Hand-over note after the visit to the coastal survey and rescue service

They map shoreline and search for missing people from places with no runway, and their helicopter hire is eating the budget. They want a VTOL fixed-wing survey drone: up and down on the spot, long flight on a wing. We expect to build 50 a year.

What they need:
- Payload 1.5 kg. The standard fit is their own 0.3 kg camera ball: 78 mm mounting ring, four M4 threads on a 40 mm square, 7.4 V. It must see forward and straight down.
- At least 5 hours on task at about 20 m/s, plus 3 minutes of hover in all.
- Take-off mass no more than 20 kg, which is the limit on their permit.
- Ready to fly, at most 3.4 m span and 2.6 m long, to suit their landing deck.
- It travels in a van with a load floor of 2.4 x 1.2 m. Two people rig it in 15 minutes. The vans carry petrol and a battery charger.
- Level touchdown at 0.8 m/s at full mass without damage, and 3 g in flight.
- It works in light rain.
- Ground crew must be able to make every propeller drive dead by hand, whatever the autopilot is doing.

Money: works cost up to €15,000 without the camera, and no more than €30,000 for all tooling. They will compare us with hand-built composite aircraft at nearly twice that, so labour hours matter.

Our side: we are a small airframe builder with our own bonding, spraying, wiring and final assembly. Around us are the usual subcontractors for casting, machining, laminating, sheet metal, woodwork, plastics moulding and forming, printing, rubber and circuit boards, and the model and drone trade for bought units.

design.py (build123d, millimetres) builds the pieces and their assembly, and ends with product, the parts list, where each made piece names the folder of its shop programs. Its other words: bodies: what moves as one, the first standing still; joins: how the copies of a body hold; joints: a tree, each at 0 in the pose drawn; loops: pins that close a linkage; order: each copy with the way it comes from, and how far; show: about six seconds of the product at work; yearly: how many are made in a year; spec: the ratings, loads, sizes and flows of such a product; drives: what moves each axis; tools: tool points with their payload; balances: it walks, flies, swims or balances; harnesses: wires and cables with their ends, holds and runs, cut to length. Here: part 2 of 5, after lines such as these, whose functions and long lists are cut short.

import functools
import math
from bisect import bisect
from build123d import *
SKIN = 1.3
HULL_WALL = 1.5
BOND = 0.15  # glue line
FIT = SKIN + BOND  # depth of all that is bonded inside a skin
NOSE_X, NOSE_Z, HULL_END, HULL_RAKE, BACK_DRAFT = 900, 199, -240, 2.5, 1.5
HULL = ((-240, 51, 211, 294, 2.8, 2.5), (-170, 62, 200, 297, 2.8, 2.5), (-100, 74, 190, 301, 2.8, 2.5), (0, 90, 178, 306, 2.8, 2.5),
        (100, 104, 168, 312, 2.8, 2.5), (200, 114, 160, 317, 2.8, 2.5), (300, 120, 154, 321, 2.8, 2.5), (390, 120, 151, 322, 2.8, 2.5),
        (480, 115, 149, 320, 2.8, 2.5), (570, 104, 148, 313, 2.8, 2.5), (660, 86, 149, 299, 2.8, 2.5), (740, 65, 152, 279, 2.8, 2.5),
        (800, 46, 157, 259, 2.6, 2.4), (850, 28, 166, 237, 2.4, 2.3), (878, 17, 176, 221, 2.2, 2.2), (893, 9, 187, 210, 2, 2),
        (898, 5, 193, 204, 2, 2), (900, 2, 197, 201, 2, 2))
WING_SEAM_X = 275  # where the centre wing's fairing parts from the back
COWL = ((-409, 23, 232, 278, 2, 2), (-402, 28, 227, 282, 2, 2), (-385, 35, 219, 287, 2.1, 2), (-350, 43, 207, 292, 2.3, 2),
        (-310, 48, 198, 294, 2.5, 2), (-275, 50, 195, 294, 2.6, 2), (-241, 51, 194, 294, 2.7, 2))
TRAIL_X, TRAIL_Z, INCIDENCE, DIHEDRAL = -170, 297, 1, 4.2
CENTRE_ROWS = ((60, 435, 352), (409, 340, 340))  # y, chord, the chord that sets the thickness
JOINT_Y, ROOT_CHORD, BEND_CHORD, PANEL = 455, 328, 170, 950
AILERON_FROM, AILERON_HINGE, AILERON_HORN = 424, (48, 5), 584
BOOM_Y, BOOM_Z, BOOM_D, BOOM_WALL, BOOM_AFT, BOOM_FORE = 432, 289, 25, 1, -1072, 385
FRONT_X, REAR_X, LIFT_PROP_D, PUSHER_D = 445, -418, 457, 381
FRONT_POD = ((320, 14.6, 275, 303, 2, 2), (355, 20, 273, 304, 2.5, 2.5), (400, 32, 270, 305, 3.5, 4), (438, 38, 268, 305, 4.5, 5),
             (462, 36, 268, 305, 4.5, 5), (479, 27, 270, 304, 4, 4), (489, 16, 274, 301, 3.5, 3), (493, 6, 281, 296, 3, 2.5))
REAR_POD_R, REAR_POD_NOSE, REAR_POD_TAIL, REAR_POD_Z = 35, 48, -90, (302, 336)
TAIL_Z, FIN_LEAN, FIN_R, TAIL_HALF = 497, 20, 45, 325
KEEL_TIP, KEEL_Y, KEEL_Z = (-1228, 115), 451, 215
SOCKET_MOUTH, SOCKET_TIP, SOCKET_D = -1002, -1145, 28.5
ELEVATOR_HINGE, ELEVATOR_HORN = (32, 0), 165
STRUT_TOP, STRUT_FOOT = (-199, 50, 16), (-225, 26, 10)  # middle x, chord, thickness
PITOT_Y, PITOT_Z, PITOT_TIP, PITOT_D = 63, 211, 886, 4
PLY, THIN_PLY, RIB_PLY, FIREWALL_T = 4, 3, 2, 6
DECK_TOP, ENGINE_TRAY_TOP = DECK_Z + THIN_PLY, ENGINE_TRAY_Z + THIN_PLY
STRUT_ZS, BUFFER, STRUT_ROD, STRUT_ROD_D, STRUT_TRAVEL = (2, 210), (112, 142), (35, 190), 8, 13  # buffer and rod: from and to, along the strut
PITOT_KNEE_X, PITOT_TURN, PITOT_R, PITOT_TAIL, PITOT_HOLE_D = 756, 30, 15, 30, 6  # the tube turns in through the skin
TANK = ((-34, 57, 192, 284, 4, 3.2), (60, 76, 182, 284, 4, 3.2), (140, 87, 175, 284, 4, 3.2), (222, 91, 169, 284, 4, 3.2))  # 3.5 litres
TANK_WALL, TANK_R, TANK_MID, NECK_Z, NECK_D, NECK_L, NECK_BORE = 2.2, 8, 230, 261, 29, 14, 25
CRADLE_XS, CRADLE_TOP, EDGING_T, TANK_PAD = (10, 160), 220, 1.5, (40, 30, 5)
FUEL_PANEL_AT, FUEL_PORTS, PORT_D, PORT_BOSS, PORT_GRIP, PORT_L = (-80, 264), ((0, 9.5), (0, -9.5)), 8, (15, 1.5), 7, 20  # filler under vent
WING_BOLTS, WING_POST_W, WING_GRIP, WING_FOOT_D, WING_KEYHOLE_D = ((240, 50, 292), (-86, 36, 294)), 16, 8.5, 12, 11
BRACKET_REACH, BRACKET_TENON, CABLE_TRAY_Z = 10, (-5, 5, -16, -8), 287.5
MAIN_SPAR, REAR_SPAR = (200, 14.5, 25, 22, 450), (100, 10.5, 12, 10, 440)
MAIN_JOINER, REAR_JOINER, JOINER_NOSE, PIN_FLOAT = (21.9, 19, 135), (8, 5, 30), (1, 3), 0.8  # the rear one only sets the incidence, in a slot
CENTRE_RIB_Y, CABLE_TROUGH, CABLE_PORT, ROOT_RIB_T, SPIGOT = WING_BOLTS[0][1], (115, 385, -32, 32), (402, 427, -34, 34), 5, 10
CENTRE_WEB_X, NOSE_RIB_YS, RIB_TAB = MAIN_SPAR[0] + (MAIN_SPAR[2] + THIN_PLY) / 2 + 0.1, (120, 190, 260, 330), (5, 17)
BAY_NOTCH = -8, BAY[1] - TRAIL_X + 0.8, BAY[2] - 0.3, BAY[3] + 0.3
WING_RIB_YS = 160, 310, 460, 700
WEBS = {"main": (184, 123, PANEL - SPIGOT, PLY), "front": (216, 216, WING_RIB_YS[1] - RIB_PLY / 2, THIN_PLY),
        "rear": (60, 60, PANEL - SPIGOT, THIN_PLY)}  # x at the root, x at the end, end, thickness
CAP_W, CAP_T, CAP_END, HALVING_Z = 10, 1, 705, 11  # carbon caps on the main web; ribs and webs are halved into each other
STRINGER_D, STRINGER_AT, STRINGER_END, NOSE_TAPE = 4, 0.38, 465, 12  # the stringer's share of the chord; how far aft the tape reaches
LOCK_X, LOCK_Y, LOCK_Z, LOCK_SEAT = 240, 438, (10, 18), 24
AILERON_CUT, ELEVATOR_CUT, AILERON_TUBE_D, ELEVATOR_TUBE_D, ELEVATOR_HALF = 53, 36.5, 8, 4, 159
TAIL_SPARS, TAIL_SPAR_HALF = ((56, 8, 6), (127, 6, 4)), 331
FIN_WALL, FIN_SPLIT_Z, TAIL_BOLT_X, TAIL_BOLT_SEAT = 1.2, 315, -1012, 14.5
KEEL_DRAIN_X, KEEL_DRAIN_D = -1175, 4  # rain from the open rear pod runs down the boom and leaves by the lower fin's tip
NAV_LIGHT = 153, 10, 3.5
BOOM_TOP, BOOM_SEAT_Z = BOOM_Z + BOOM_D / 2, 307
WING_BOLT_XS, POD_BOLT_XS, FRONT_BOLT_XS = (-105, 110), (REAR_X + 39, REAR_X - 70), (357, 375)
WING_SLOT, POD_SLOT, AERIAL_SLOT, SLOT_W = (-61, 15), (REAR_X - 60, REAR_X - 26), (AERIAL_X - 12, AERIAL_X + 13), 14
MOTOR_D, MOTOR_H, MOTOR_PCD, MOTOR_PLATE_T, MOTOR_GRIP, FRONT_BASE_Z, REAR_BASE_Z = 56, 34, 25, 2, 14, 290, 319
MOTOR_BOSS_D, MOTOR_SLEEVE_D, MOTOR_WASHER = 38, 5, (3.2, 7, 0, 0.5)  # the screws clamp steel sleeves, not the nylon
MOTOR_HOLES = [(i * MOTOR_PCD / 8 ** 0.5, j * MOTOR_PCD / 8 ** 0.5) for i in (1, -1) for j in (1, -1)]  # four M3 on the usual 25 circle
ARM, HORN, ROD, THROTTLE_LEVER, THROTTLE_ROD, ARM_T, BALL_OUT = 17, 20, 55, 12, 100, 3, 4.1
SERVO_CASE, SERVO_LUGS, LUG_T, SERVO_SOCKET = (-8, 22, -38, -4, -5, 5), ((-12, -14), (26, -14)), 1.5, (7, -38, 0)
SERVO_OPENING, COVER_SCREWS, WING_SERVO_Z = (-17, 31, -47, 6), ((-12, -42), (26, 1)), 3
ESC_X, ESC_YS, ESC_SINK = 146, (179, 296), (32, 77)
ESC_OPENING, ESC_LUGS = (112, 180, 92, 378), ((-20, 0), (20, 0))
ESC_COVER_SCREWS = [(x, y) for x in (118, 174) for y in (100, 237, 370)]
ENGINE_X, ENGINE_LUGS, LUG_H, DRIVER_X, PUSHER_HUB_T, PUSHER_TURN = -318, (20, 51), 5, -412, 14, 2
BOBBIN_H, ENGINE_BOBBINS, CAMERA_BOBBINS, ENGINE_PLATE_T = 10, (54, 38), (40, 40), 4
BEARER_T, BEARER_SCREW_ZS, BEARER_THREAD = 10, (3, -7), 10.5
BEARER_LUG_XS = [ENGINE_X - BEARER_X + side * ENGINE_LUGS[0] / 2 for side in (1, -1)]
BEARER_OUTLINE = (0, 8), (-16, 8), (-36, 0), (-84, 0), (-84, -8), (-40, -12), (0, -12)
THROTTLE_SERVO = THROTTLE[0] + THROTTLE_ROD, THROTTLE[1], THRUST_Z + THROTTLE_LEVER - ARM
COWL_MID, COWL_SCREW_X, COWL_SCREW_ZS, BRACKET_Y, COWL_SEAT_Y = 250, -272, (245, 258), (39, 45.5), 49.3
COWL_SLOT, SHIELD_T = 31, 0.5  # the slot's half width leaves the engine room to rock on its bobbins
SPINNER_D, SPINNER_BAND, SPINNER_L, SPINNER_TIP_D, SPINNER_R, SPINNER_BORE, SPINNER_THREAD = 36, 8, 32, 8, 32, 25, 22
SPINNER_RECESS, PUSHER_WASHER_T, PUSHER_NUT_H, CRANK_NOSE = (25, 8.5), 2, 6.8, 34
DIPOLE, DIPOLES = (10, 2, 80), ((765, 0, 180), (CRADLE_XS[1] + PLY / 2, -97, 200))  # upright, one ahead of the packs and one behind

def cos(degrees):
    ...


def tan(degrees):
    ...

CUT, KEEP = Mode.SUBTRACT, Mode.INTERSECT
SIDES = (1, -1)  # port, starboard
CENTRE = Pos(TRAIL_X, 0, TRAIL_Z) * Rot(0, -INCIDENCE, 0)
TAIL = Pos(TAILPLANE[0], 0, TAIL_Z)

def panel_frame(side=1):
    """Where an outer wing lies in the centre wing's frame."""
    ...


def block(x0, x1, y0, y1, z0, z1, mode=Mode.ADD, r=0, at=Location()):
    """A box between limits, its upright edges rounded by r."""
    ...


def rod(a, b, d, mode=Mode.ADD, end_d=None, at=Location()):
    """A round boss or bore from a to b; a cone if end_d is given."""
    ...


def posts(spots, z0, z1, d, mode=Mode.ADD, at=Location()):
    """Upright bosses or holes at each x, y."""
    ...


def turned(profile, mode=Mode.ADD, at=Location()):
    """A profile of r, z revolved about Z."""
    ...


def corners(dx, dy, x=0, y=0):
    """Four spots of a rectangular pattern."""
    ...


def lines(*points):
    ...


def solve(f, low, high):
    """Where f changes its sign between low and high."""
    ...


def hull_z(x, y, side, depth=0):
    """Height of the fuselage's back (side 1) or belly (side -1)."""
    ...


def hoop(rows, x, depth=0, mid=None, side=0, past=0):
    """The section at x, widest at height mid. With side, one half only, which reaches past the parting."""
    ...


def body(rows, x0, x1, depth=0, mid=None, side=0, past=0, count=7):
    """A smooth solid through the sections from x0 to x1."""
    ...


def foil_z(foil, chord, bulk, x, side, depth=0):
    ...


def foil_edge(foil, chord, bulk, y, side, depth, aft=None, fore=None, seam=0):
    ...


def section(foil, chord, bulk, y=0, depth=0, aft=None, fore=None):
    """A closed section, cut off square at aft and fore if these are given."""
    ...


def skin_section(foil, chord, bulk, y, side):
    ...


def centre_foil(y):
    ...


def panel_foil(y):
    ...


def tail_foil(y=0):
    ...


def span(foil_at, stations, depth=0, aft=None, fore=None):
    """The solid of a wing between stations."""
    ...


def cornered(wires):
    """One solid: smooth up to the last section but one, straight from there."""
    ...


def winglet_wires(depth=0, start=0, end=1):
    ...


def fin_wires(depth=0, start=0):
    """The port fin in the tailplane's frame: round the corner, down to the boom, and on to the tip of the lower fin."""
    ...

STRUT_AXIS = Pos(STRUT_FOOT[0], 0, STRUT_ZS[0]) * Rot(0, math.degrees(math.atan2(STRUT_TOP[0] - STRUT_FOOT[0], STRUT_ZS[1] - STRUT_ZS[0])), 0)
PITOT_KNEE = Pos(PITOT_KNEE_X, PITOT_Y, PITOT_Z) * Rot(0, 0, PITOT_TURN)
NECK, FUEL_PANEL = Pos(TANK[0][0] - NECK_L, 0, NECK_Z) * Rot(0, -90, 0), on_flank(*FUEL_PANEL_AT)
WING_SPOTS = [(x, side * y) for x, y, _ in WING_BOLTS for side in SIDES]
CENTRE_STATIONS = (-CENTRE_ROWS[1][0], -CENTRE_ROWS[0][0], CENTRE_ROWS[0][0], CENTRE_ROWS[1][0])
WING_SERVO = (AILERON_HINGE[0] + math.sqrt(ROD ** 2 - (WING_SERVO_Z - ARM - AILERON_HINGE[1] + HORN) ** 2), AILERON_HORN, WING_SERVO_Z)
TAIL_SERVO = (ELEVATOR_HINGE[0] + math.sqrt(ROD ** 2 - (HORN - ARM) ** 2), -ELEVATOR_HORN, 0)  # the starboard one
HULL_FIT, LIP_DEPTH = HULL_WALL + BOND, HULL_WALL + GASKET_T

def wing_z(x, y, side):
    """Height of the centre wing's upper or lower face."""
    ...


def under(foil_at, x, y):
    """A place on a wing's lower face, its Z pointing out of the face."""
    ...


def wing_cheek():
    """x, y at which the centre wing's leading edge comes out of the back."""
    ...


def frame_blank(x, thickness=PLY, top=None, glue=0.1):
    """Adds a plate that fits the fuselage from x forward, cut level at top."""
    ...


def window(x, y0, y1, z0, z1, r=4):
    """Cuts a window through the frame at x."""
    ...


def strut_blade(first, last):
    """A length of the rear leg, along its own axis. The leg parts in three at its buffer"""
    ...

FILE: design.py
def make_strut():
    with BuildPart() as strut:
        add(STRUT_AXIS * strut_blade(-10, BUFFER[0]))
        posts([(0, 0)], STRUT_ROD[0], BUFFER[0], STRUT_ROD_D + 0.2, CUT, at=STRUT_AXIS)
        with BuildSketch(Plane((STRUT_FOOT[0] - 2, 0, 0))):  # foot
            SlotOverall(34, 14)
        extrude(amount=4)
        fillet(strut.edges().group_by(Axis.Z)[0], 1.5)
    return strut.part


def make_pitot_fairing():
    along = Pos(0, PITOT_Y, PITOT_Z) * Rot(0, 90, 0)
    with BuildPart() as fairing:
        turned([(0, 730), (6, 730), (6, 770), (5.2, 790), (3.4, 808), (0, 808)], at=along)
        add(body(HULL, 700, 780, -0.1), mode=CUT)
        posts([(0, 0)], 700, 810, PITOT_D + 0.2, CUT, at=along)
        block(700, PITOT_KNEE_X + 4, PITOT_Y - 6, PITOT_Y, PITOT_Z - PITOT_D / 2 - 0.1, PITOT_Z + PITOT_D / 2 + 0.1, CUT)  # passes over the tube's knee
    return fairing.part


def pitot_line():
    """The tube's axis, from its tip."""
    short = PITOT_R * tan(PITOT_TURN / 2)
    first, (second, last) = Vector(PITOT_KNEE_X + short, PITOT_Y, PITOT_Z), ((PITOT_KNEE * Pos(-short - run, 0, 0)).position for run in (0, PITOT_TAIL))
    return [*lines((PITOT_TIP, PITOT_Y, PITOT_Z), first), Edge.make_tangent_arc(first, (-1, 0, 0), second), *lines(second, last)]


def make_pitot_tube():
    """Its tail stands free under the hatch, where the hose is pushed on."""
    with BuildPart() as tube:
        with BuildSketch(Plane((PITOT_TIP, PITOT_Y, PITOT_Z), z_dir=(1, 0, 0))):
            Circle(PITOT_D / 2)
            Circle(PITOT_D / 4, mode=CUT)
        sweep(path=Wire(pitot_line()))
        chamfer([face.outer_wire().edge() for face in tube.faces().filter_by(GeomType.PLANE)], 0.5)
    return tube.part


# ---- Fuel system
def tank_form(depth=0):
    """The solid of the tank, at a depth under its surface."""
    with BuildPart() as form:
        add(body(TANK, TANK[0][0] + depth, TANK[-1][0] - depth, depth, mid=TANK_MID))
        fillet([edge for face in form.faces().filter_by(GeomType.PLANE) for edge in face.edges()], TANK_R - depth)
        posts([(0, 0)], -NECK_L - TANK_R, -depth, NECK_D - 2 * depth, at=NECK)
    return form.part


def make_tank():
    with BuildPart() as tank:
        add(tank_form())
        add(tank_form(TANK_WALL), mode=CUT)
        posts([(0, 0)], -NECK_L - 4, 0, NECK_BORE, CUT, at=NECK)
    return tank.part


def tank_bed(x, depth):
    """The tank's section at a cradle, as a prism."""
    return Solid.extrude(Pos(5, 0, 0) * Face(hoop(TANK, x + PLY, depth, TANK_MID)), (-PLY - 10, 0, 0))


def cradle(x):
    floor = hull_z(x, 0, -1, HULL_WALL)
    with BuildPart() as frame:
        frame_blank(x, top=CRADLE_TOP)
        add(tank_bed(x, -EDGING_T), mode=CUT)
        rod((x - 1, 0, floor), (x + 10, 0, floor), 5, CUT)  # lets spilt fuel through to the drain
    return frame.part


def make_aft_cradle():
    return cradle(CRADLE_XS[0])


def make_fore_cradle():
    _, y, z = DIPOLES[1]
    with BuildPart() as frame:
        add(cradle(CRADLE_XS[1]))
        window(CRADLE_XS[1], y - DIPOLE[1] / 2 - 0.1, y + DIPOLE[1] / 2 + 0.1, z, CRADLE_TOP, 0)
    return frame.part


def cradle_edging(x):
    with BuildPart() as edging:
        block(x - 2, x + PLY + 2, -120, 120, 150, CRADLE_TOP)
        add(tank_bed(x, 0.05 - EDGING_T), mode=KEEP)
        add(body(TANK, x - 10, x + 15, mid=TANK_MID), mode=CUT)
    return edging.part


def make_tank_pad():
    with BuildPart() as pad:
        with BuildSketch():
            RectangleRounded(*TANK_PAD[:2], 3)
        extrude(amount=TANK_PAD[2])
    return pad.part


def make_fuel_panel():
    """A doubler whose bosses come out through the skin: the filler and the vent are clamped on nylon, which petrol does not attack."""
    (x, _), (d, proud) = FUEL_PANEL_AT, PORT_BOSS
    with BuildPart() as panel:
        block(-15, 15, -24, 20, proud - PORT_GRIP, 0, r=5, at=FUEL_PANEL)
        add(body(HULL, x - 30, x + 30, HULL_FIT), mode=KEEP)
        posts(FUEL_PORTS, proud - PORT_GRIP, proud, d, at=FUEL_PANEL)
        posts(FUEL_PORTS, -10, 5, PORT_D + 0.3, CUT, at=FUEL_PANEL)
    return panel.part


# ---- Engine installation
def make_engine_plate():
    """A fork that stands on the four bobbins; rod, hose and leads pass between its arms"""
    width, height = ENGINE_BOBBINS
    with BuildPart() as plate:
        with BuildSketch(Plane.YZ):
            RectangleRounded(width + 14, height + 14, 6)
            with Locations((0, 12)):
                RectangleRounded(39, 54, 4, mode=CUT)
            with Locations(*corners(width, height), *((side * ENGINE_LUGS[1] / 2, z) for side in SIDES for z in BEARER_SCREW_ZS)):
                Circle(2.25, mode=CUT)
        extrude(amount=ENGINE_PLATE_T)
    return plate.part


def bearer_outline():
    face = Face(Wire.make_polygon([(x, 0, z) for x, z in BEARER_OUTLINE]))
    return face.fillet_2d(12, [v for v in face.vertices() if -50 < v.X < -10])


def make_engine_bearer():
    with BuildPart() as bearer:
        extrude(bearer_outline(), amount=BEARER_T / 2, both=True)
        posts([(x, 0) for x in BEARER_LUG_XS], -15, 1, 4, CUT)  # M4, for the engine's lugs
        for z in BEARER_SCREW_ZS:
            rod((0, 0, z), (-BEARER_THREAD, 0, z), 4, CUT)
            rod((0, 0, z), (-BEARER_THREAD - 2.5, 0, z), 3.3, CUT)
    return bearer.part


def make_cowl_bracket():
    inner, outer = BRACKET_Y
    with BuildPart() as bracket:
        block(COWL_SCREW_X - 6, HULL_END, inner, outer, -11.5, 11.5)
        block(HULL_END, HULL_END + FIREWALL_T, inner, inner + 4, -7, 7)
        for z in (-6.5, 6.5):
            rod((COWL_SCREW_X, outer, z), (COWL_SCREW_X, inner + 1, z), 4, CUT)
        rod((-254, inner, 0), (-254, outer, 0), 14, CUT)
    return bracket.part


def cowl_slot(inset=0):
    """Cuts the cylinder's slot, open at the front, through the cowl's top."""
    half = COWL_SLOT - inset
    block(ENGINE_X - 40 + inset, COWL[-1][0] + 30, -half, half, 272, 320, CUT, r=18 - inset)


def make_cowl():
    """Deeper than the fuselage, so that its chin is a scoop; the cylinder stands out through the slot on top."""
    aft, fore = COWL[0][0], COWL[-1][0]
    with BuildPart() as room:
        add(body(COWL, aft - 0.5, fore + 0.5, 1.5, mid=COWL_MID, count=10))
        for side in SIDES:
            block(COWL_SCREW_X - 6, COWL_SCREW_X + 6, side * BRACKET_Y[1], side * 60, COWL_SCREW_ZS[0] - 5, COWL_SCREW_ZS[1] + 5, CUT)
    with BuildPart() as cowl:
        add(body(COWL, aft, fore, mid=COWL_MID, count=10))
        add(room.part, mode=CUT)
        cowl_slot()
        for side in SIDES:
            for z in COWL_SCREW_ZS:
                rod((COWL_SCREW_X, side * 40, z), (COWL_SCREW_X, side * 60, z), 3.4, CUT)
                rod((COWL_SCREW_X, side * COWL_SEAT_Y, z), (COWL_SCREW_X, side * 60, z), 6.5, CUT)
    return cowl.part


def make_cowl_shield():
    """Keeps the heat of cylinder and silencer off the cowl's top; it is folded over the slot's edge."""
    def layer(depth):
        return body(COWL, COWL[0][0], COWL[-1][0], depth, mid=COWL_MID, count=10)
    with BuildPart() as nylon:
        add(layer(-0.1))
        cowl_slot(0.1)
    with BuildPart() as shield:
        add(layer(-0.1 - SHIELD_T))
        block(ENGINE_X - 60, COWL[-1][0] - 5, -60, 60, 278, 320, KEEP)
        add(nylon.part, mode=CUT)
        add(layer(1.5), mode=CUT)
        cowl_slot(0.1 + SHIELD_T)
    return shield.part


def make_spinner_nut():
    """Covers the pusher's nut and is tightened against it as a lock nut."""
    r, (recess, floor) = SPINNER_D / 2, SPINNER_RECESS
    with BuildPart() as nut:
        with BuildSketch(Plane.XZ):
            with BuildLine():
                Polyline((SPINNER_TIP_D / 2, SPINNER_L), (0, SPINNER_L), (0, 0), (r, 0), (r, SPINNER_BAND))
                RadiusArc((r, SPINNER_BAND), (SPINNER_TIP_D / 2, SPINNER_L), -SPINNER_R)
            make_face()
        revolve(axis=Axis.Z)
        posts([(0, 0)], 0, floor, recess, CUT)
        turned([(0, floor), (4.5, floor), (4.5, floor + 0.16), (4, floor + 0.34), (0, floor + 0.34)], CUT)  # the thread's lead-in
        posts([(0, 0)], 0, SPINNER_THREAD, 8, CUT)  # M8 x 1.25, the crankshaft's thread
        posts([(0, 0)], 0, SPINNER_BORE, 6.8, CUT)
        for side in SIDES:  # for a pin spanner
            rod((side * r, 0, SPINNER_BAND / 2), (0, 0, SPINNER_BAND / 2), 3, CUT)
    return nut.part


def make_throttle_stand():
    foot = ENGINE_TRAY_TOP - THROTTLE_SERVO[2]
    with BuildPart() as stand:
        block(-18, 32, -26, -4, foot, foot + 2, r=3)
        block(-12, 26, -15, -13, foot, SERVO_CASE[4] - 0.3)
        posts(SERVO_LUGS, foot, -LUG_T / 2, 7)
        posts(SERVO_LUGS, -8, 0, 1.7, CUT)
    return stand.part


# ---- Wing and tail skins
def skin(foil_at, stations, side):
    return Solid.make_loft([skin_section(*foil_at(y), y, side) for y in stations], True)


def servo_opening(servo, way=1):
    x0, x1, y0, y1 = SERVO_OPENING
    return servo[0] + x0, servo[0] + x1, *sorted((way * (servo[1] + y0), way * (servo[1] + y1)))


def both_sides(opening):
    x0, x1, y0, y1 = opening
    return [(x0, x1, side * y0, side * y1) for side in SIDES]


def make_centre_upper_skin():
    with BuildPart() as upper:
        add(skin(centre_foil, CENTRE_STATIONS, 1))
        block(*BAY_NOTCH, -30, 30, CUT, r=3)
        posts(WING_SPOTS, 280, 350, WING_KEYHOLE_D, CUT, at=CENTRE.inverse())
    return upper.part


def make_centre_lower_skin():
    with BuildPart() as lower:
        add(skin(centre_foil, CENTRE_STATIONS, -1))
        for opening in (CABLE_TROUGH, CABLE_PORT, BAY_NOTCH, *both_sides(ESC_OPENING)):
            block(*opening, -30, 5, CUT, r=3)
        posts(WING_SPOTS, 280, 350, WING_FOOT_D + 1, CUT, at=CENTRE.inverse())
    return lower.part


@functools.cache
def make_port_upper_skin():
    with BuildPart() as upper:
        add(skin(panel_foil, (0, PANEL - BOND), 1))
        block(-10, AILERON_CUT, AILERON_FROM, PANEL + 10, -30, 30, CUT, r=1.6)
    return upper.part


@functools.cache
def make_port_lower_skin():
    with BuildPart() as lower:
        add(skin(panel_foil, (0, PANEL - BOND), -1))
        block(-10, AILERON_CUT, AILERON_FROM, PANEL + 10, -30, 30, CUT, r=1.6)
        block(*servo_opening(WING_SERVO), -30, 5, CUT, r=3)
    return lower.part


def make_tail_upper_skin():
    with BuildPart() as upper:
        add(skin(tail_foil, (BOND - TAIL_HALF, TAIL_HALF - BOND), 1))
        block(-10, ELEVATOR_CUT, -400, 400, -30, 30, CUT)
    return upper.part


def make_tail_lower_skin():
    with BuildPart() as lower:
        add(skin(tail_foil, (BOND - TAIL_HALF, TAIL_HALF - BOND), -1))
        block(-10, ELEVATOR_CUT, -400, 400, -30, 30, CUT)
        for way in SIDES:
            block(*servo_opening(TAIL_SERVO, way), -30, 5, CUT, r=3)
    return lower.part


def nose_tape(foil_at, stations):
    """Laid wet across the inside of the leading edge's seam as the skins are closed"""
    def outline(y):
        edges = [[foil_edge(*foil_at(y), y, side, depth, aft=foil_at(y)[1] - NOSE_TAPE) for depth in (SKIN + 0.1, SKIN + 0.4)] for side in SIDES]
        return Wire([edge for outer, inner in edges for edge in (outer, *lines(outer @ 1, inner @ 1), inner)])
    with BuildPart() as tape:
        add(Solid.make_loft([outline(y) for y in stations], True))
    return tape.part


# ---- Centre wing
def make_centre_rib():
    with BuildPart() as rib:
        extrude(Face(section(*centre_foil(0), 0, FIT, aft=25, fore=WING_BOLTS[0][0] - TRAIL_X - 9)), amount=PLY / 2, both=True)
        with BuildSketch(Plane.XZ):
            for x, z, d, *_ in (MAIN_SPAR, REAR_SPAR):
                with Locations((x, z)):
                    Circle(d / 2 + 0.1)
            with Locations((150, 9.5)):  # cable way
                RectangleRounded(62, 19, 6)
            with Locations((262, 12), (336, 9)):
                SlotOverall(56, 16)
        extrude(amount=PLY, both=True, mode=CUT)
    return rib.part


def wing_post(bolt, aft, fore):
    """A block between the skins. Its foot stands on a bracket, and its bolt is reached through the upper skin."""
    x, _, seat = bolt
    with BuildPart() as post:
        add(CENTRE * span(centre_foil, (-WING_POST_W / 2, WING_POST_W / 2), FIT, aft=x - aft - TRAIL_X, fore=x + fore - TRAIL_X))
        posts([(x, 0)], seat, seat + WING_GRIP, WING_FOOT_D)
        posts([(x, 0)], seat, 350, 5.5, CUT)
        posts([(x, 0)], seat + WING_GRIP, 350, WING_KEYHOLE_D, CUT)
    return post.part


def make_wing_hanger():
    """A fork on the centre rib's nose: most of the fuselage hangs on two of them."""
    x = WING_BOLTS[0][0]
    with BuildPart() as hanger:
        add(wing_post(WING_BOLTS[0], 38, 9))
        block(x - 50, x - 8.5, -PLY / 2 - BOND, PLY / 2 + BOND, 280, 350, CUT)
        for side in SIDES:
            block(x - 50, x - 10, side * 5, side * 20, 280, 350, CUT, r=2)
    return hanger.part


def make_wing_post():
    """Threaded on the rear spar."""
    x, z, d, *_ = REAR_SPAR
    with BuildPart() as post:
        add(wing_post(WING_BOLTS[1], 8, 27))
        rod((x, -10, z), (x, 10, z), d + 0.2, CUT, at=CENTRE)
    return post.part


def make_wing_fairing():
    """Carries the back's line on to the wing's nose, and lifts off with the wing."""
    cheek_x, half = wing_cheek()
    brow = [(solve(lambda x: hull_z(x, y, 1) - 1 - wing_z(x, y, 1), 200, TRAIL_X + centre_foil(y)[1] - 0.1), y) for y in (76, 70, 60, 40, 20, 0)]
    edge = Edge.make_spline([Vector(p) for p in (*brow, *((x, -y) for x, y in brow[-2::-1]))])
    rim = [(cheek_x, half - 0.5), (WING_SEAM_X - 0.4, half - 6.3)]
    with BuildPart() as room:
        add(body(HULL, 225, WING_SEAM_X + 10, HULL_WALL))
        for y in (-66, -22, 22, 66):
            block(220, WING_SEAM_X - 4, y - 1.5, y + 1.5, 280, 350, CUT)
    with BuildPart() as fairing:
        extrude(Pos(0, 0, 302) * Face(Wire([edge, *lines(edge @ 0, *rim, *((x, -y) for x, y in rim[::-1]), edge @ 1)])), amount=30, dir=(0, 0, 1))
        add(body(HULL, 230, WING_SEAM_X + 5), mode=KEEP)
        add(room.part, mode=CUT)
        add(CENTRE * span(centre_foil, CENTRE_STATIONS, -BOND, aft=200), mode=CUT)
    return fairing.part


def make_cable_tray():
    """Closes the trough under the centre wing, so that the lift wires lie outside the tank bay"""
    x0, x1, y0, y1 = CABLE_TROUGH
    with BuildPart() as tray:
        block(TRAIL_X + x0 - 4, TRAIL_X + x1 + 4, y0 - 4, y1 + 4, CABLE_TRAY_Z, 300, r=7)
        block(TRAIL_X + x0, TRAIL_X + x1, y0, y1, CABLE_TRAY_Z + 1.2, 300, CUT, r=3)
        add(CENTRE * span(centre_foil, (y0 - 10, y1 + 10), -BOND, aft=50), mode=CUT)
    return tray.part


def make_centre_web():
    """Closes the centre wing's nose to a tube, which takes the twist between the fuselage and the boom."""
    with BuildPart() as spar:
        add(upright(centre_foil, lambda y: CENTRE_WEB_X, CENTRE_RIB_Y + PLY / 2 + BOND, CENTRE_ROWS[1][0] - SPIGOT, THIN_PLY))
        for y in NOSE_RIB_YS:
            window(-THIN_PLY, y - THIN_PLY / 2 - 0.1, y + THIN_PLY / 2 + 0.1, RIB_TAB[0] - 0.1, RIB_TAB[1] + 0.1, 0)
            window(-THIN_PLY, y - 53, y - 17, 3, 19, 7)
    return spar.part


def nose_rib(y):
    """Keeps the skins of that tube from buckling."""
    foil, aft = centre_foil(y + THIN_PLY / 2), CENTRE_WEB_X + THIN_PLY / 2 + 0.1
    with BuildPart() as rib:
        extrude(Face(section(*foil, 0, FIT, aft=aft, fore=foil[1] - NOSE_TAPE - 0.5)), amount=THIN_PLY / 2, both=True)
        block(aft - THIN_PLY, aft, -THIN_PLY / 2, THIN_PLY / 2, *RIB_TAB)
        block(aft + 10, foil[1] - 40, 0, 19, -THIN_PLY, THIN_PLY, CUT, r=9, at=Location(Plane.XZ))
    return rib.part


def make_first_nose_rib():
    return nose_rib(NOSE_RIB_YS[0])


def make_second_nose_rib():
    return nose_rib(NOSE_RIB_YS[1])


def make_third_nose_rib():
    return nose_rib(NOSE_RIB_YS[2])


def make_fourth_nose_rib():
    return nose_rib(NOSE_RIB_YS[3])


@functools.cache
def make_port_saddle():
    """The end rib of the centre wing: the boom lies in its channel, and the outer wing plugs into its face."""
    inner, level = CENTRE_ROWS[1][0] + BOND, CENTRE.inverse() * Pos(0, BOOM_Y, 0)
    bolts = [(x, 0) for x in WING_BOLT_XS]
    with BuildPart() as room:
        add(span(centre_foil, (inner - SPIGOT - 1, inner + 3), 3, aft=32, fore=325))
        add(span(centre_foil, (inner + 2, JOINT_Y - 4.5), 2, aft=22, fore=322))
        rod((-200, 0, BOOM_Z), (200, 0, BOOM_Z), BOOM_D + 4, CUT, at=level)
        posts(bolts, 280, 350, 14, CUT, at=level)
        for x, z, d, *_ in (MAIN_SPAR, REAR_SPAR):
            rod((x, 390, z), (x, JOINT_Y, z), d + 4.4, CUT)
            block(x - d / 5, x + d / 5, 390, JOINT_Y, -20, 40, CUT)
        block(MAIN_SPAR[0], CENTRE_WEB_X + 4, 390, inner - SPIGOT + 3, -20, 40, CUT)
        block(LOCK_X - 10.5, LOCK_X + 10.5, LOCK_Y - 10, JOINT_Y, LOCK_Z[0] - 2, 40, CUT)
    with BuildPart() as hood:
        rod((TRAIL_X - 8, 0, BOOM_Z), (TRAIL_X + 36, 0, BOOM_Z), BOOM_D + 3.4, at=level)
        block(-200, 0, -20, 20, 270, BOOM_Z + 5, CUT, at=level)
    with BuildPart() as saddle:
        add(Solid.make_loft([section(*centre_foil(inner), inner), panel_frame() * section(*panel_foil(0), -BOND)], True))
        add(span(centre_foil, (inner - SPIGOT, inner + 1), FIT, aft=28))
        add(hood.part)
        add(room.part, mode=CUT)
        rod((-200, 0, BOOM_Z), (200, 0, BOOM_Z), BOOM_D + 0.1, CUT, at=level)
        block(*WING_SLOT, -16, 8, BOOM_Z + 8, BOOM_Z + 20, CUT, r=4, at=level)
        posts(bolts, BOOM_Z, BOOM_TOP + 0.7, 7.6, CUT, at=level)
        posts(bolts, BOOM_Z, BOOM_SEAT_Z, 4.5, CUT, at=level)
        posts(bolts, BOOM_SEAT_Z, 350, 8.4, CUT, at=level)
        for x, z, d, _, half in (MAIN_SPAR, REAR_SPAR):
            rod((x, 390, z), (x, half + 0.1, z), d + 0.2, CUT)
        x, z, _, bore, half = MAIN_SPAR
        rod((x, half, z), (x, JOINT_Y + 1, z), bore + 0.3, CUT, end_d=bore + 2)
        x, z, *_, half = REAR_SPAR
        r = REAR_JOINER[0] / 2 + 0.1
        block(x - r - PIN_FLOAT, x + r + PIN_FLOAT, z - r, z + r, -half, -JOINT_Y - 1, CUT, r=r - 0.1, at=Location(Plane.XZ))
        block(LOCK_X - 8.8, LOCK_X + 8.8, LOCK_Y - 8.5, JOINT_Y + 1, LOCK_Z[0] - 0.5, LOCK_Z[1] + 0.3, CUT)
        posts([(LOCK_X, LOCK_Y)], LOCK_Z[1], LOCK_SEAT, 4.5, CUT)
        posts([(LOCK_X, LOCK_Y)], LOCK_SEAT, 50, 8.4, CUT)
        block(125, 172, 5, 21, -JOINT_Y - 2, -JOINT_Y + 8, CUT, r=5, at=Location(Plane.XZ))  # for the wing's plug
    return saddle.part


def lining(foil_at, x0, x1, y0, y1, depth, thickness, r=3):
    """A plate that follows a wing's lower face, at a depth under it."""
    with BuildPart() as plate:
        add(span(foil_at, (y0 - 2, y1 + 2), depth, aft=x0 - 2, fore=x1 + 2))
        block(x0, x1, y0, y1, -30, 2, KEEP, r=r)
        add(Pos(0, 0, thickness) * span(foil_at, (y0 - 3, y1 + 3), depth, aft=x0 - 3, fore=x1 + 3), mode=CUT)
    return plate.part


def countersinks(places):
    for place in places:
        turned([(0, 1), (3, 1), (1.15, -0.85), (1.15, -4), (0, -4)], CUT, at=place)


@functools.cache
def make_port_controller_frame():
    x0, x1, y0, y1 = ESC_OPENING
    lugs = [(ESC_X + x, y) for y in ESC_YS for x, _ in ESC_LUGS]
    with BuildPart() as ribs:  # along both rails, and from each lug to the spar beside it
        for x, top in ((x0 - 4, 5), (x1 + 4, 1)):
            block(x - 1, x + 1, y0 - 3, y1 + 3, -20, top)
        for y in ESC_YS:
            block(REAR_SPAR[0] - 3, MAIN_SPAR[0] + 3, y - 2, y + 2, -20, 6.5)
        add(span(centre_foil, (y0 - 5, y1 + 5), FIT + 0.5, aft=REAR_SPAR[0] - 6, fore=MAIN_SPAR[0] + 6), mode=KEEP)
        for x, z, d, *_ in (MAIN_SPAR, REAR_SPAR):
            rod((x, y0, z), (x, y1, z), d + 0.2, CUT)
    with BuildPart() as frame:
        add(lining(centre_foil, x0 - 6, x1 + 6, y0 - 7, y1 + 7, FIT, 1.6))
        add(ribs.part)
        for x, y in lugs:
            posts([(x, y)], foil_z(*centre_foil(y), x, -1, FIT + 0.8), 8, 11)
        for x, y in ESC_COVER_SCREWS:
            posts([(0, 0)], -7, -FIT - 0.8, 6, at=under(centre_foil, x, y))
        block(ESC_X - ESC_SINK[0] / 2 - 0.3, ESC_X + ESC_SINK[0] / 2 + 0.3, y0 + 4, y1 - 4, -20, 20, CUT)
        for a, b in ((107, 170), (188, 230), (244, 287), (305, 363)):
            block(x0 + 4, x1 - 4, a, b, -20, 20, CUT, r=4)
        for y in ESC_YS:
            block(ESC_X - 23.3, ESC_X + 23.3, y - 3.3, y + 3.3, -20, LUG_T, CUT, r=2)
        posts(lugs, 0, 10, 1.7, CUT)
        posts(ESC_COVER_SCREWS, -20, 10, 1.5, CUT)
    return frame.part


@functools.cache
def make_port_controller_cover():
    """A flush panel; the controllers' heat sinks stand in its two windows."""
    x0, x1, y0, y1 = ESC_OPENING
    with BuildPart() as cover:
        add(lining(centre_foil, x0 + 0.4, x1 - 0.4, y0 + 0.4, y1 - 0.4, 0, FIT - 0.02))
        for y in ESC_YS:
            block(ESC_X - ESC_SINK[0] / 2 - 0.5, ESC_X + ESC_SINK[0] / 2 + 0.5, y - ESC_SINK[1] / 2 - 0.5, y + ESC_SINK[1] / 2 + 0.5, -20, 5, CUT, r=1)
        countersinks([under(centre_foil, x, y) for x, y in ESC_COVER_SCREWS])
    return cover.part


# ---- Outer wing
def web_x(name, y):
    root, end, length, _ = WEBS[name]
    return root + (end - root) * y / length


def web_sweep(name):
    return math.degrees(math.atan(web_x(name, 0) - web_x(name, 1)))


def upright(foil_at, x_at, first, last, thickness, depth=SKIN + 0.1):
    """A plywood web that stands between the skins."""
    stations, stretch = [first + (last - first) * k / 8 for k in range(9)], math.hypot(1, x_at(1) - x_at(0))
    edges = [[(y * stretch, side * min(side * foil_z(*foil_at(y), x_at(y) + e * thickness / 2, side, depth) for e in SIDES))
              for y in stations] for side in SIDES]
    with BuildPart() as spar:
        with BuildSketch(Plane.YZ):
            Polygon(*edges[1], *edges[0][::-1], align=None)
        extrude(amount=thickness / 2, both=True)
    return spar.part


def web(name, ribs=()):
    """The main web is lower where its caps lie. ribs: where it is slotted from above."""
    _, _, length, thickness = WEBS[name]
    first, last = ROOT_RIB_T + BOND, length - BOND
    lengths = [(first, CAP_END + 1, SKIN + CAP_T + 0.2), (CAP_END + 1, last, SKIN + 0.1)] if name == "main" else [(first, last, SKIN + 0.1)]
    with BuildPart() as spar:
        add([upright(panel_foil, lambda y: web_x(name, y), a, b, thickness, depth) for a, b, depth in lengths])
        for y in (y / cos(web_sweep(name)) for y in ribs):
            window(-thickness, y - RIB_PLY / 2 - 0.2, y + RIB_PLY / 2 + 0.2, HALVING_Z, 40, 0)
    return spar.part


def spar_cap(side, hand):
    """A carbon strip between the main web and the upper (1) or lower (-1) skin."""
    def outline(y):
        x = web_x("main", y)
        outer, inner = (Edge.make_three_point_arc(*((u, hand * y, foil_z(*panel_foil(y), u, side, depth)) for u in (x - CAP_W / 2, x, x + CAP_W / 2)))
                        for depth in (SKIN + 0.1, SKIN + 0.1 + CAP_T))
        return Wire([outer, *lines(outer @ 1, inner @ 1), inner, *lines(inner @ 0, outer @ 0)])
    first = ROOT_RIB_T + BOND
    with BuildPart() as cap:
        add(Solid.make_loft([outline(first + (CAP_END - first) * k / 4) for k in range(5)]))
    return cap.part


def stringer_at(y, hand=1):
    """A point of the stringer's axis: it halves the upper skin's widest bay."""
    x = STRINGER_AT * panel_foil(y)[1]
    return Vector(x, hand * y, foil_z(*panel_foil(y), x, 1, SKIN + 0.1 + STRINGER_D / 2))


def wing_rib(y):
    """From the rear web to the nose; the loom passes through its aft window."""
    foil, aft, main = panel_foil(y + RIB_PLY / 2), web_x("rear", y) + THIN_PLY / 2 + 0.1, web_x("main", y)
    webs = [name for name in ("main", "front") if WEBS[name][2] > y]
    nose = web_x("front", y) if y <= WING_RIB_YS[1] else main
    with BuildPart() as rib:
        extrude(Face(section(*foil, 0, FIT, aft=aft, fore=foil[1] - NOSE_TAPE - 0.5)), amount=RIB_PLY / 2, both=True)
        for x, half in ((web_x(name, y), WEBS[name][3] / 2 + BOND) for name in webs):
            block(x - half, x + half, -5, 5, -20, HALVING_Z + 0.1, CUT)
        for side in SIDES:
            floor = side * min(side * foil_z(*foil, main + e * CAP_W / 2, side, FIT + CAP_T + 0.1) for e in SIDES)
            block(main - CAP_W / 2 - 0.3, main + CAP_W / 2 + 0.3, -5, 5, floor, side * 40, CUT)
        if y < STRINGER_END:
            x, _, z = stringer_at(y)
            block(x - STRINGER_D / 2 - BOND, x + STRINGER_D / 2 + BOND, z - STRINGER_D / 2 - 0.1, 40, -5, 5, CUT, r=2, at=Location(Plane.XZ))
        for x0, x1 in ((aft + 16, main - 12), (nose + 12, foil[1] - 28)):
            bottom, top = (side * min(side * foil_z(*foil, x, side, FIT + 4) for x in (x0, x1)) for side in (-1, 1))
            block(x0, x1, bottom, top, -5, 5, CUT, r=3, at=Location(Plane.XZ))
    return rib.part


def make_first_wing_rib():
    return wing_rib(WING_RIB_YS[0])


def make_second_wing_rib():
    return wing_rib(WING_RIB_YS[1])


def make_third_wing_rib():
    return wing_rib(WING_RIB_YS[2])


def make_fourth_wing_rib():
    return wing_rib(WING_RIB_YS[3])


def make_main_web():
    return web("main", WING_RIB_YS)


def make_front_web():
    return web("front", WING_RIB_YS[:1])


def make_rear_web():
    return web("rear")


@functools.cache
def make_port_wing_root():
    """Root rib with the sleeves of both joiners and the tongue that the lock screw holds"""
    level = panel_frame().inverse()
    reach, joiners = MAIN_JOINER[2], ((*MAIN_SPAR[:2], *MAIN_JOINER), (*REAR_SPAR[:2], *REAR_JOINER))
    with BuildPart() as tongue:
        block(LOCK_X - 8, LOCK_X + 8, LOCK_Y - 8, JOINT_Y + 3, *LOCK_Z)
        chamfer(tongue.edges().group_by(Axis.Y)[0], 1.2)
    with BuildPart() as root:
        block(20, 340, 0, ROOT_RIB_T, -20, 40)
        for x, z, d, _, length in joiners:
            rod((x, JOINT_Y + 1, z), (x, JOINT_Y + length + 2, z), d + 3.3, at=level)
            block(x - 1, x + 1, 1, length, -20, 40)
        with BuildSketch(Plane.XY.offset(-20)):  # two bulkheads hand the joiner's forces to the webs
            for ys in ((1, ROOT_RIB_T + 7), (reach - 11, reach - 1)):
                Polygon(*((web_x("front", y) - THIN_PLY / 2 - 0.1, y) for y in ys), *((web_x("main", y) + PLY / 2 + 0.1, y) for y in ys[::-1]), align=None)
        extrude(amount=60)
        add(span(panel_foil, (-1, reach + 10), FIT, aft=18), mode=KEEP)
        for side in SIDES:  # room for the caps
            for y0, y1 in ((ROOT_RIB_T, ROOT_RIB_T + 8), (reach - 12, reach)):
                x = web_x("main", y0)
                block(x - CAP_W / 2, x + CAP_W / 2 + 0.3, y0, y1, foil_z(*panel_foil(y1), x, side, FIT + CAP_T + 0.2), side * 40, CUT)
        add(level * tongue.part)
        posts([(LOCK_X, LOCK_Y)], *LOCK_Z, 5, CUT, at=level)
        for x, z, d, _, length in joiners:
            rod((x, JOINT_Y - 5, z), (x, JOINT_Y + length + 0.1, z), d + 0.2, CUT, at=level)
        with BuildSketch(Plane.XZ):
            with Locations((146, 10), (278, 8)):
                SlotOverall(54, 20)
        extrude(amount=-ROOT_RIB_T, mode=CUT)
    return root.part


def make_aileron_rib():
    """Closes the aileron's bay and carries its inner pivot"""
    with BuildPart() as rib:
        extrude(Face(section(*panel_foil(AILERON_FROM), 0, FIT, aft=10, fore=web_x("rear", 0) - THIN_PLY / 2 - 0.1)), amount=3, both=True)
        rod((AILERON_HINGE[0], -3, AILERON_HINGE[1]), (AILERON_HINGE[0], 3, AILERON_HINGE[1]), AILERON_TUBE_D + 0.3, CUT)
    return rib.part

@functools.cache
def make_port_winglet():
    x, y, z = NAV_LIGHT
    with BuildPart() as winglet:
        add(cornered(winglet_wires()))
        add(span(lambda y: panel_foil(PANEL), (-SPIGOT, 1), FIT, aft=AILERON_CUT + 5))
        add(cornered(winglet_wires(FIN_WALL, 0.14, 0.8)), mode=CUT)
        block(72, 140, 1, 10, -9, SPIGOT + 1, CUT, r=4, at=Location(Plane.XZ))
        rod((AILERON_HINGE[0], -1, AILERON_HINGE[1]), (AILERON_HINGE[0], 7, AILERON_HINGE[1]), AILERON_TUBE_D + 0.3, CUT)
        rod((x, y, z), (x + 11, y, z), 9)
        rod((x - 1, y, z), (x + 30, y, z), 6.2, CUT)
    return winglet.part


def flap(foil_at, hinge, tube_d, y0, y1, bays, horn=None):
    """A hollow control surface with a round nose, threaded on its pivot tube; bays are its rooms between the ribs."""
    x, z = hinge

    def outline(y, depth):
        upper, lower = (foil_edge(*foil_at(y), y, side, depth, aft=10 if depth else None, fore=x) for side in SIDES)
        nose = Edge.make_three_point_arc(upper @ 0, (upper @ 0 + lower @ 0) / 2 + Vector((upper @ 0 - lower @ 0).Z / 2, 0, 0), lower @ 0)
        return Wire([upper, *lines(upper @ 1, *([] if depth else [(0, y, 0)]), lower @ 1), lower, nose])
    with BuildPart() as surface:
        add(Solid.make_loft([outline(y, 0) for y in (y0, y1)], True))
        for bay in bays:
            add(Solid.make_loft([outline(y, 1) for y in bay], True), mode=CUT)
        rod((x, y0, z), (x, y1, z), tube_d + 0.2, CUT)
        if horn is not None:
            block(x - 17.1, x - 6.9, horn - ARM_T / 2 - 0.1, horn + ARM_T / 2 + 0.1, z - 20, z + 1.1, CUT)
    return surface.part


@functools.cache
def make_port_inner_aileron():
    """The aileron is longer than the printer's room, so it is two lengths on one tube"""
    return flap(panel_foil, AILERON_HINGE, AILERON_TUBE_D, AILERON_FROM + 0.5, AILERON_HORN + 4, [(AILERON_FROM + 3, AILERON_HORN - 4)], AILERON_HORN)


@functools.cache
def make_port_outer_aileron():
    middle = (AILERON_HORN + PANEL) / 2
    return flap(panel_foil, AILERON_HINGE, AILERON_TUBE_D, AILERON_HORN + 4.05, PANEL - 0.5, [(AILERON_HORN + 6, middle - 1), (middle + 1, PANEL - 3)])


def make_horn():
    with BuildPart() as horn:
        with BuildSketch(Plane.XZ):
            with BuildLine():
                Polyline((-2.4, -HORN - 2.4), (-17, -8), (-17, 1), (-7, 1), (-7, -8), (2.4, 2.4 - HORN))
                ThreePointArc((2.4, 2.4 - HORN), (2.4, -HORN - 2.4), (-2.4, -HORN - 2.4))
            make_face()
            with Locations((0, -HORN)):
                Circle(1, mode=CUT)  # M2, for the ball link
        extrude(amount=ARM_T / 2, both=True)
    return horn.part


def servo_frame(foil_at, servo):
    """Bonded round the opening in the lower skin; the servo and its cover are screwed to it from outside"""
    x0, x1, y0, y1 = servo_opening(servo)
    at = Pos(*servo)
    with BuildPart() as walls:
        block(-16, 30, -20, -8, -12, 5.8, r=2, at=at)
        block(-10, 24, -40, -2.5, -12, 2, r=2, at=at)
        posts(COVER_SCREWS, -12, 0, 6.5, at=at)
        add(span(foil_at, (y0 - 4, y1 + 4), FIT + 0.7, aft=x0 - 4, fore=x1 + 4), mode=KEEP)
    with BuildPart() as frame:
        add(lining(foil_at, x0 - 5, x1 + 5, y0 - 5, y1 + 5, FIT, 1.4))
        add(walls.part)
        block(SERVO_CASE[0] - 0.2, SERVO_CASE[1] + 0.2, SERVO_CASE[2] - 0.2, SERVO_CASE[3] + 0.2, -20, 20, CUT, at=at)
        block(-15.2, 29.2, -17.2, -10.8, -20, LUG_T / 2, CUT, r=2, at=at)
        block(-11, 11, -5, 3, -20, 20, CUT, at=at)  # the arm's swing
        block(1.5, 12.5, -46, -37, -20, 20, CUT, at=at)  # the plug comes out with the servo
        posts(SERVO_LUGS, 0, 10, 1.7, CUT, at=at)
        posts(COVER_SCREWS, -20, 10, 1.5, CUT, at=at)
    return frame.part


def servo_cover(foil_at, servo):
    x0, x1, y0, y1 = servo_opening(servo)
    with BuildPart() as cover:
        add(lining(foil_at, x0 + 0.4, x1 - 0.4, y0 + 0.4, y1 - 0.4, 0, FIT - 0.02))
        block(-11, 11, -2.5, 2.5, -30, 5, CUT, r=2, at=Pos(*servo))
        countersinks([under(foil_at, servo[0] + x, servo[1] + y) for x, y in COVER_SCREWS])
    return cover.part


@functools.cache
def make_port_wing_servo_frame():
    return servo_frame(panel_foil, WING_SERVO)


@functools.cache
def make_port_wing_servo_cover():
    return servo_cover(panel_foil, WING_SERVO)


# ---- Tail
@functools.cache
def make_starboard_tail_servo_frame():
    return servo_frame(tail_foil, TAIL_SERVO)


@functools.cache
def make_starboard_tail_servo_cover():
    return servo_cover(tail_foil, TAIL_SERVO)


def make_elevator():
    return flap(tail_foil, ELEVATOR_HINGE, ELEVATOR_TUBE_D, -ELEVATOR_HALF, ELEVATOR_HALF, [(2.5 - ELEVATOR_HALF, -4), (4, ELEVATOR_HALF - 2.5)], 0)


TAIL_WEB = ELEVATOR_CUT + 3, ELEVATOR_HORN - ELEVATOR_HALF, TAIL_HALF - 2 * SPIGOT - 0.5  # x, inner and outer end


def make_tail_web():
    x, inner, outer = TAIL_WEB
    half = round(foil_z(*tail_foil(), x - THIN_PLY / 2, 1, SKIN + 0.05), 2)
    with BuildPart() as spar:
        block(-THIN_PLY / 2, THIN_PLY / 2, inner, outer, -half, half)
    return spar.part


def make_tail_rib():
    """Fills the gap between the elevators and carries their inner pivots."""
    half = ELEVATOR_HORN - ELEVATOR_HALF - 0.5
    with BuildPart() as rib:
        add(span(tail_foil, (-half, half), FIT, aft=ELEVATOR_CUT - 3))
        add(span(tail_foil, (-half, half), fore=ELEVATOR_CUT - 0.3))
        for x, d in (*((x, d + 0.2) for x, d, _ in TAIL_SPARS), (ELEVATOR_HINGE[0], ELEVATOR_TUBE_D + 0.3)):
            rod((x, -half, 0), (x, half, 0), d, CUT)
        block(72, 116, -4, 4, -half, half, CUT, r=3, at=Location(Plane.XZ))
    return rib.part


@functools.cache
def make_port_fin():
    """The fin is longer than the printer's room, so it parts above the socket"""
    with BuildPart() as fin:
        add(cornered(fin_wires()[:-1]))
        add(span(tail_foil, (TAIL_HALF - 2 * SPIGOT, TAIL_HALF + 1), FIT, aft=ELEVATOR_CUT + 3))
        add(cornered(fin_wires(FIN_WALL, 0.16)[:-1]), mode=CUT)
        block(0, 500, 380, 480, FIN_SPLIT_Z + 0.05 - TAIL_Z, -300, CUT)
        block(68, 118, -4, 3.5, 2 * SPIGOT + 1 - TAIL_HALF, -TAIL_HALF - 11, CUT, r=3, at=Location(Plane.XZ))
        for x, d in (*((x, d + 0.2) for x, d, _ in TAIL_SPARS), (ELEVATOR_HINGE[0], ELEVATOR_TUBE_D + 0.3)):
            rod((x, 290, 0), (x, TAIL_SPAR_HALF + 0.2, 0), d, CUT)
    return fin.part


FIN_WAY = Vector(-1.1, -tan(FIN_LEAN), 1).normalized()  # up the port fin


@functools.cache
def make_port_fin_root():
    """Lower fin and the socket that takes the boom."""
    split, level = FIN_SPLIT_Z - TAIL_Z, TAIL.inverse() * Pos(0, BOOM_Y, BOOM_Z)
    along = level * Rot(0, 90, 0)
    with BuildPart() as room:
        add(Solid.make_loft(fin_wires(FIN_WALL)[-3:], True))
        block(0, 500, 300, 480, split - 2, 0, CUT)
        block(BOOM_AFT - 8, 0, -30, 30, -SOCKET_D / 2 - 1, SOCKET_D / 2 + 1, CUT, at=level)
    with BuildPart() as spigot:
        add(Solid.make_loft(fin_wires(FIN_WALL + 0.12)[-3:-1], True))
        block(205, 352, 300, 480, split - 1, split + 7, KEEP)
    with BuildPart() as socket:
        with BuildSketch(Plane.XZ):
            with BuildLine():
                Polyline((0, SOCKET_TIP), (0, SOCKET_MOUTH), (SOCKET_D / 2, SOCKET_MOUTH), (SOCKET_D / 2, BOOM_AFT - 4))
                TangentArc((SOCKET_D / 2, BOOM_AFT - 4), (6, SOCKET_TIP), tangent=(0, -1))
                Line((6, SOCKET_TIP), (0, SOCKET_TIP))
            make_face()
        revolve(axis=Axis.Z)
    with BuildPart() as root:
        add(Solid.make_loft(fin_wires()[-3:], True))
        block(0, 500, 300, 480, split, 0, CUT)
        add(along * Rot(0, 0, 90) * socket.part)
        rod((TAIL_BOLT_X, -TAIL_BOLT_SEAT, 0), (TAIL_BOLT_X, TAIL_BOLT_SEAT, 0), 9, at=level)
        add(room.part, mode=CUT)
        r = BOOM_D / 2 + 0.1
        turned([(0, SOCKET_MOUTH + 1), (r + 0.5, SOCKET_MOUTH + 1), (r + 0.5, SOCKET_MOUTH), (r, SOCKET_MOUTH - 1), (r, BOOM_AFT - 0.3), (10.5, BOOM_AFT - 0.3),
                (10, BOOM_AFT - 30), (0, BOOM_AFT - 50)], CUT, at=along)
        rod((TAIL_BOLT_X, -20, 0), (TAIL_BOLT_X, 20, 0), 3.2, CUT, at=level)
        posts([(KEEL_DRAIN_X, KEEL_Y)], KEEL_Z - 1, KEEL_Z + FIN_WALL + 1, KEEL_DRAIN_D, CUT, at=TAIL.inverse())
        add(spigot.part)
        for x in (266, 284, 302, 320):  # for the servo lead and the powder
            middle = Vector(x, BOOM_Y - (FIN_SPLIT_Z - BOOM_Z) * tan(FIN_LEAN), split)
            rod(middle - FIN_WAY * 10, middle + FIN_WAY * 20, 8.5, CUT)
    return root.part


# ---- Booms and pods
def boom(aerial):
    with BuildPart() as tube:
        rod((BOOM_AFT, 0, 0), (BOOM_FORE, 0, 0), BOOM_D)
        rod((BOOM_AFT, 0, 0), (BOOM_FORE, 0, 0), BOOM_D - 2 * BOOM_WALL, CUT)
        posts([(x, 0) for x in (*WING_BOLT_XS, *POD_BOLT_XS)], 0, BOOM_D, 6, CUT)  # for M4 rivet nuts
        for x in FRONT_BOLT_XS:
            rod((x, 0, 0), (x, BOOM_D, 0), 6, CUT)
        rod((TAIL_BOLT_X, -BOOM_D, 0), (TAIL_BOLT_X, BOOM_D, 0), 3.2, CUT)
        for x0, x1 in (WING_SLOT, POD_SLOT, *([AERIAL_SLOT] if aerial else [])):
            block(x0, x1, -SLOT_W / 2, SLOT_W / 2, 0, BOOM_D, CUT, r=5)
    return tube.part


def make_port_boom():
    return boom(True)


def make_starboard_boom():
    return boom(False)


def pod_vents(x, z):
    """Cuts the two air slots in a pod's cheeks."""
    for side in SIDES:
        block(-7.5, 7.5, -2, 2, 24, 60, CUT, r=1.5, at=Pos(x, 0, z) * Rot(0, 0, side * 45) * Location(Plane.YZ))


def make_front_pod():
    """Slides on over two rivet nuts, whose heads run in its keyway; their screws set the rotor's axis upright."""
    aft, nose = FRONT_POD[0][0], FRONT_POD[-1][0]
    screws = [(FRONT_X + x, y) for x, y in MOTOR_HOLES]
    seat = FRONT_BASE_Z + MOTOR_PLATE_T
    with BuildPart() as room:
        add(body(FRONT_POD, 352, nose - 3, 2, mid=BOOM_Z, count=14))
        block(aft, BOOM_FORE + 3, -14.5, 14.5, 250, 320, CUT)
        posts([(FRONT_X, 0)], seat, 320, MOTOR_BOSS_D, CUT)
        block(aft, BOOM_FORE + 3, 0, 40, BOOM_Z - 6, BOOM_Z + 6, CUT)
        for side in SIDES:  # ribs from the boom's sleeve to the motor's seat
            block(BOOM_FORE, FRONT_X, side * 11, side * 13.5, seat + 2, 320, CUT)
    with BuildPart() as pod:
        add(body(FRONT_POD, aft, nose, mid=BOOM_Z, count=16))
        add(room.part, mode=CUT)
        posts([(FRONT_X, 0)], 250, 282, MOTOR_D + 4, CUT)
        posts([(FRONT_X, 0)], seat - 1, seat + 10, 16, CUT)
        rod((aft - 1, 0, BOOM_Z), (BOOM_FORE + 0.1, 0, BOOM_Z), BOOM_D + 0.2, CUT)
        rod((aft, 0, BOOM_Z), (BOOM_FORE + 4, 0, BOOM_Z), 21, CUT)
        rod((aft, 0, BOOM_Z), (aft + 1, 0, BOOM_Z), BOOM_D + 1, CUT, BOOM_D)
        block(aft, FRONT_BOLT_XS[1] + 4, 0, BOOM_D / 2 + 0.6, BOOM_Z - 3.6, BOOM_Z + 3.6, CUT)
        for x in FRONT_BOLT_XS:
            rod((x, 0, BOOM_Z), (x, 40, BOOM_Z), 4.2, CUT)
            rod((x, BOOM_SEAT_Z - BOOM_Z, BOOM_Z), (x, 40, BOOM_Z), 8.4, CUT)
        posts(screws, seat - 1, 320, MOTOR_SLEEVE_D + 0.1, CUT)
        posts(screws, FRONT_BASE_Z + MOTOR_GRIP, 320, MOTOR_WASHER[1] + 0.6, CUT)
        pod_vents(FRONT_X, 295)
    return pod.part


def rear_pod_plan(depth):
    r, nose, tail = REAR_POD_R - depth, REAR_POD_NOSE - depth, REAR_POD_TAIL + 3 * depth
    points = [(tail, 2), (-45, r - 12), (0, r), (28, r - 7), (nose, 0)]
    outline = Edge.make_spline([Vector(x, y) for x, y in (*points, *((x, -y) for x, y in points[-2::-1]))])
    return Face(Wire([outline, *lines(outline @ 1, outline @ 0)]))
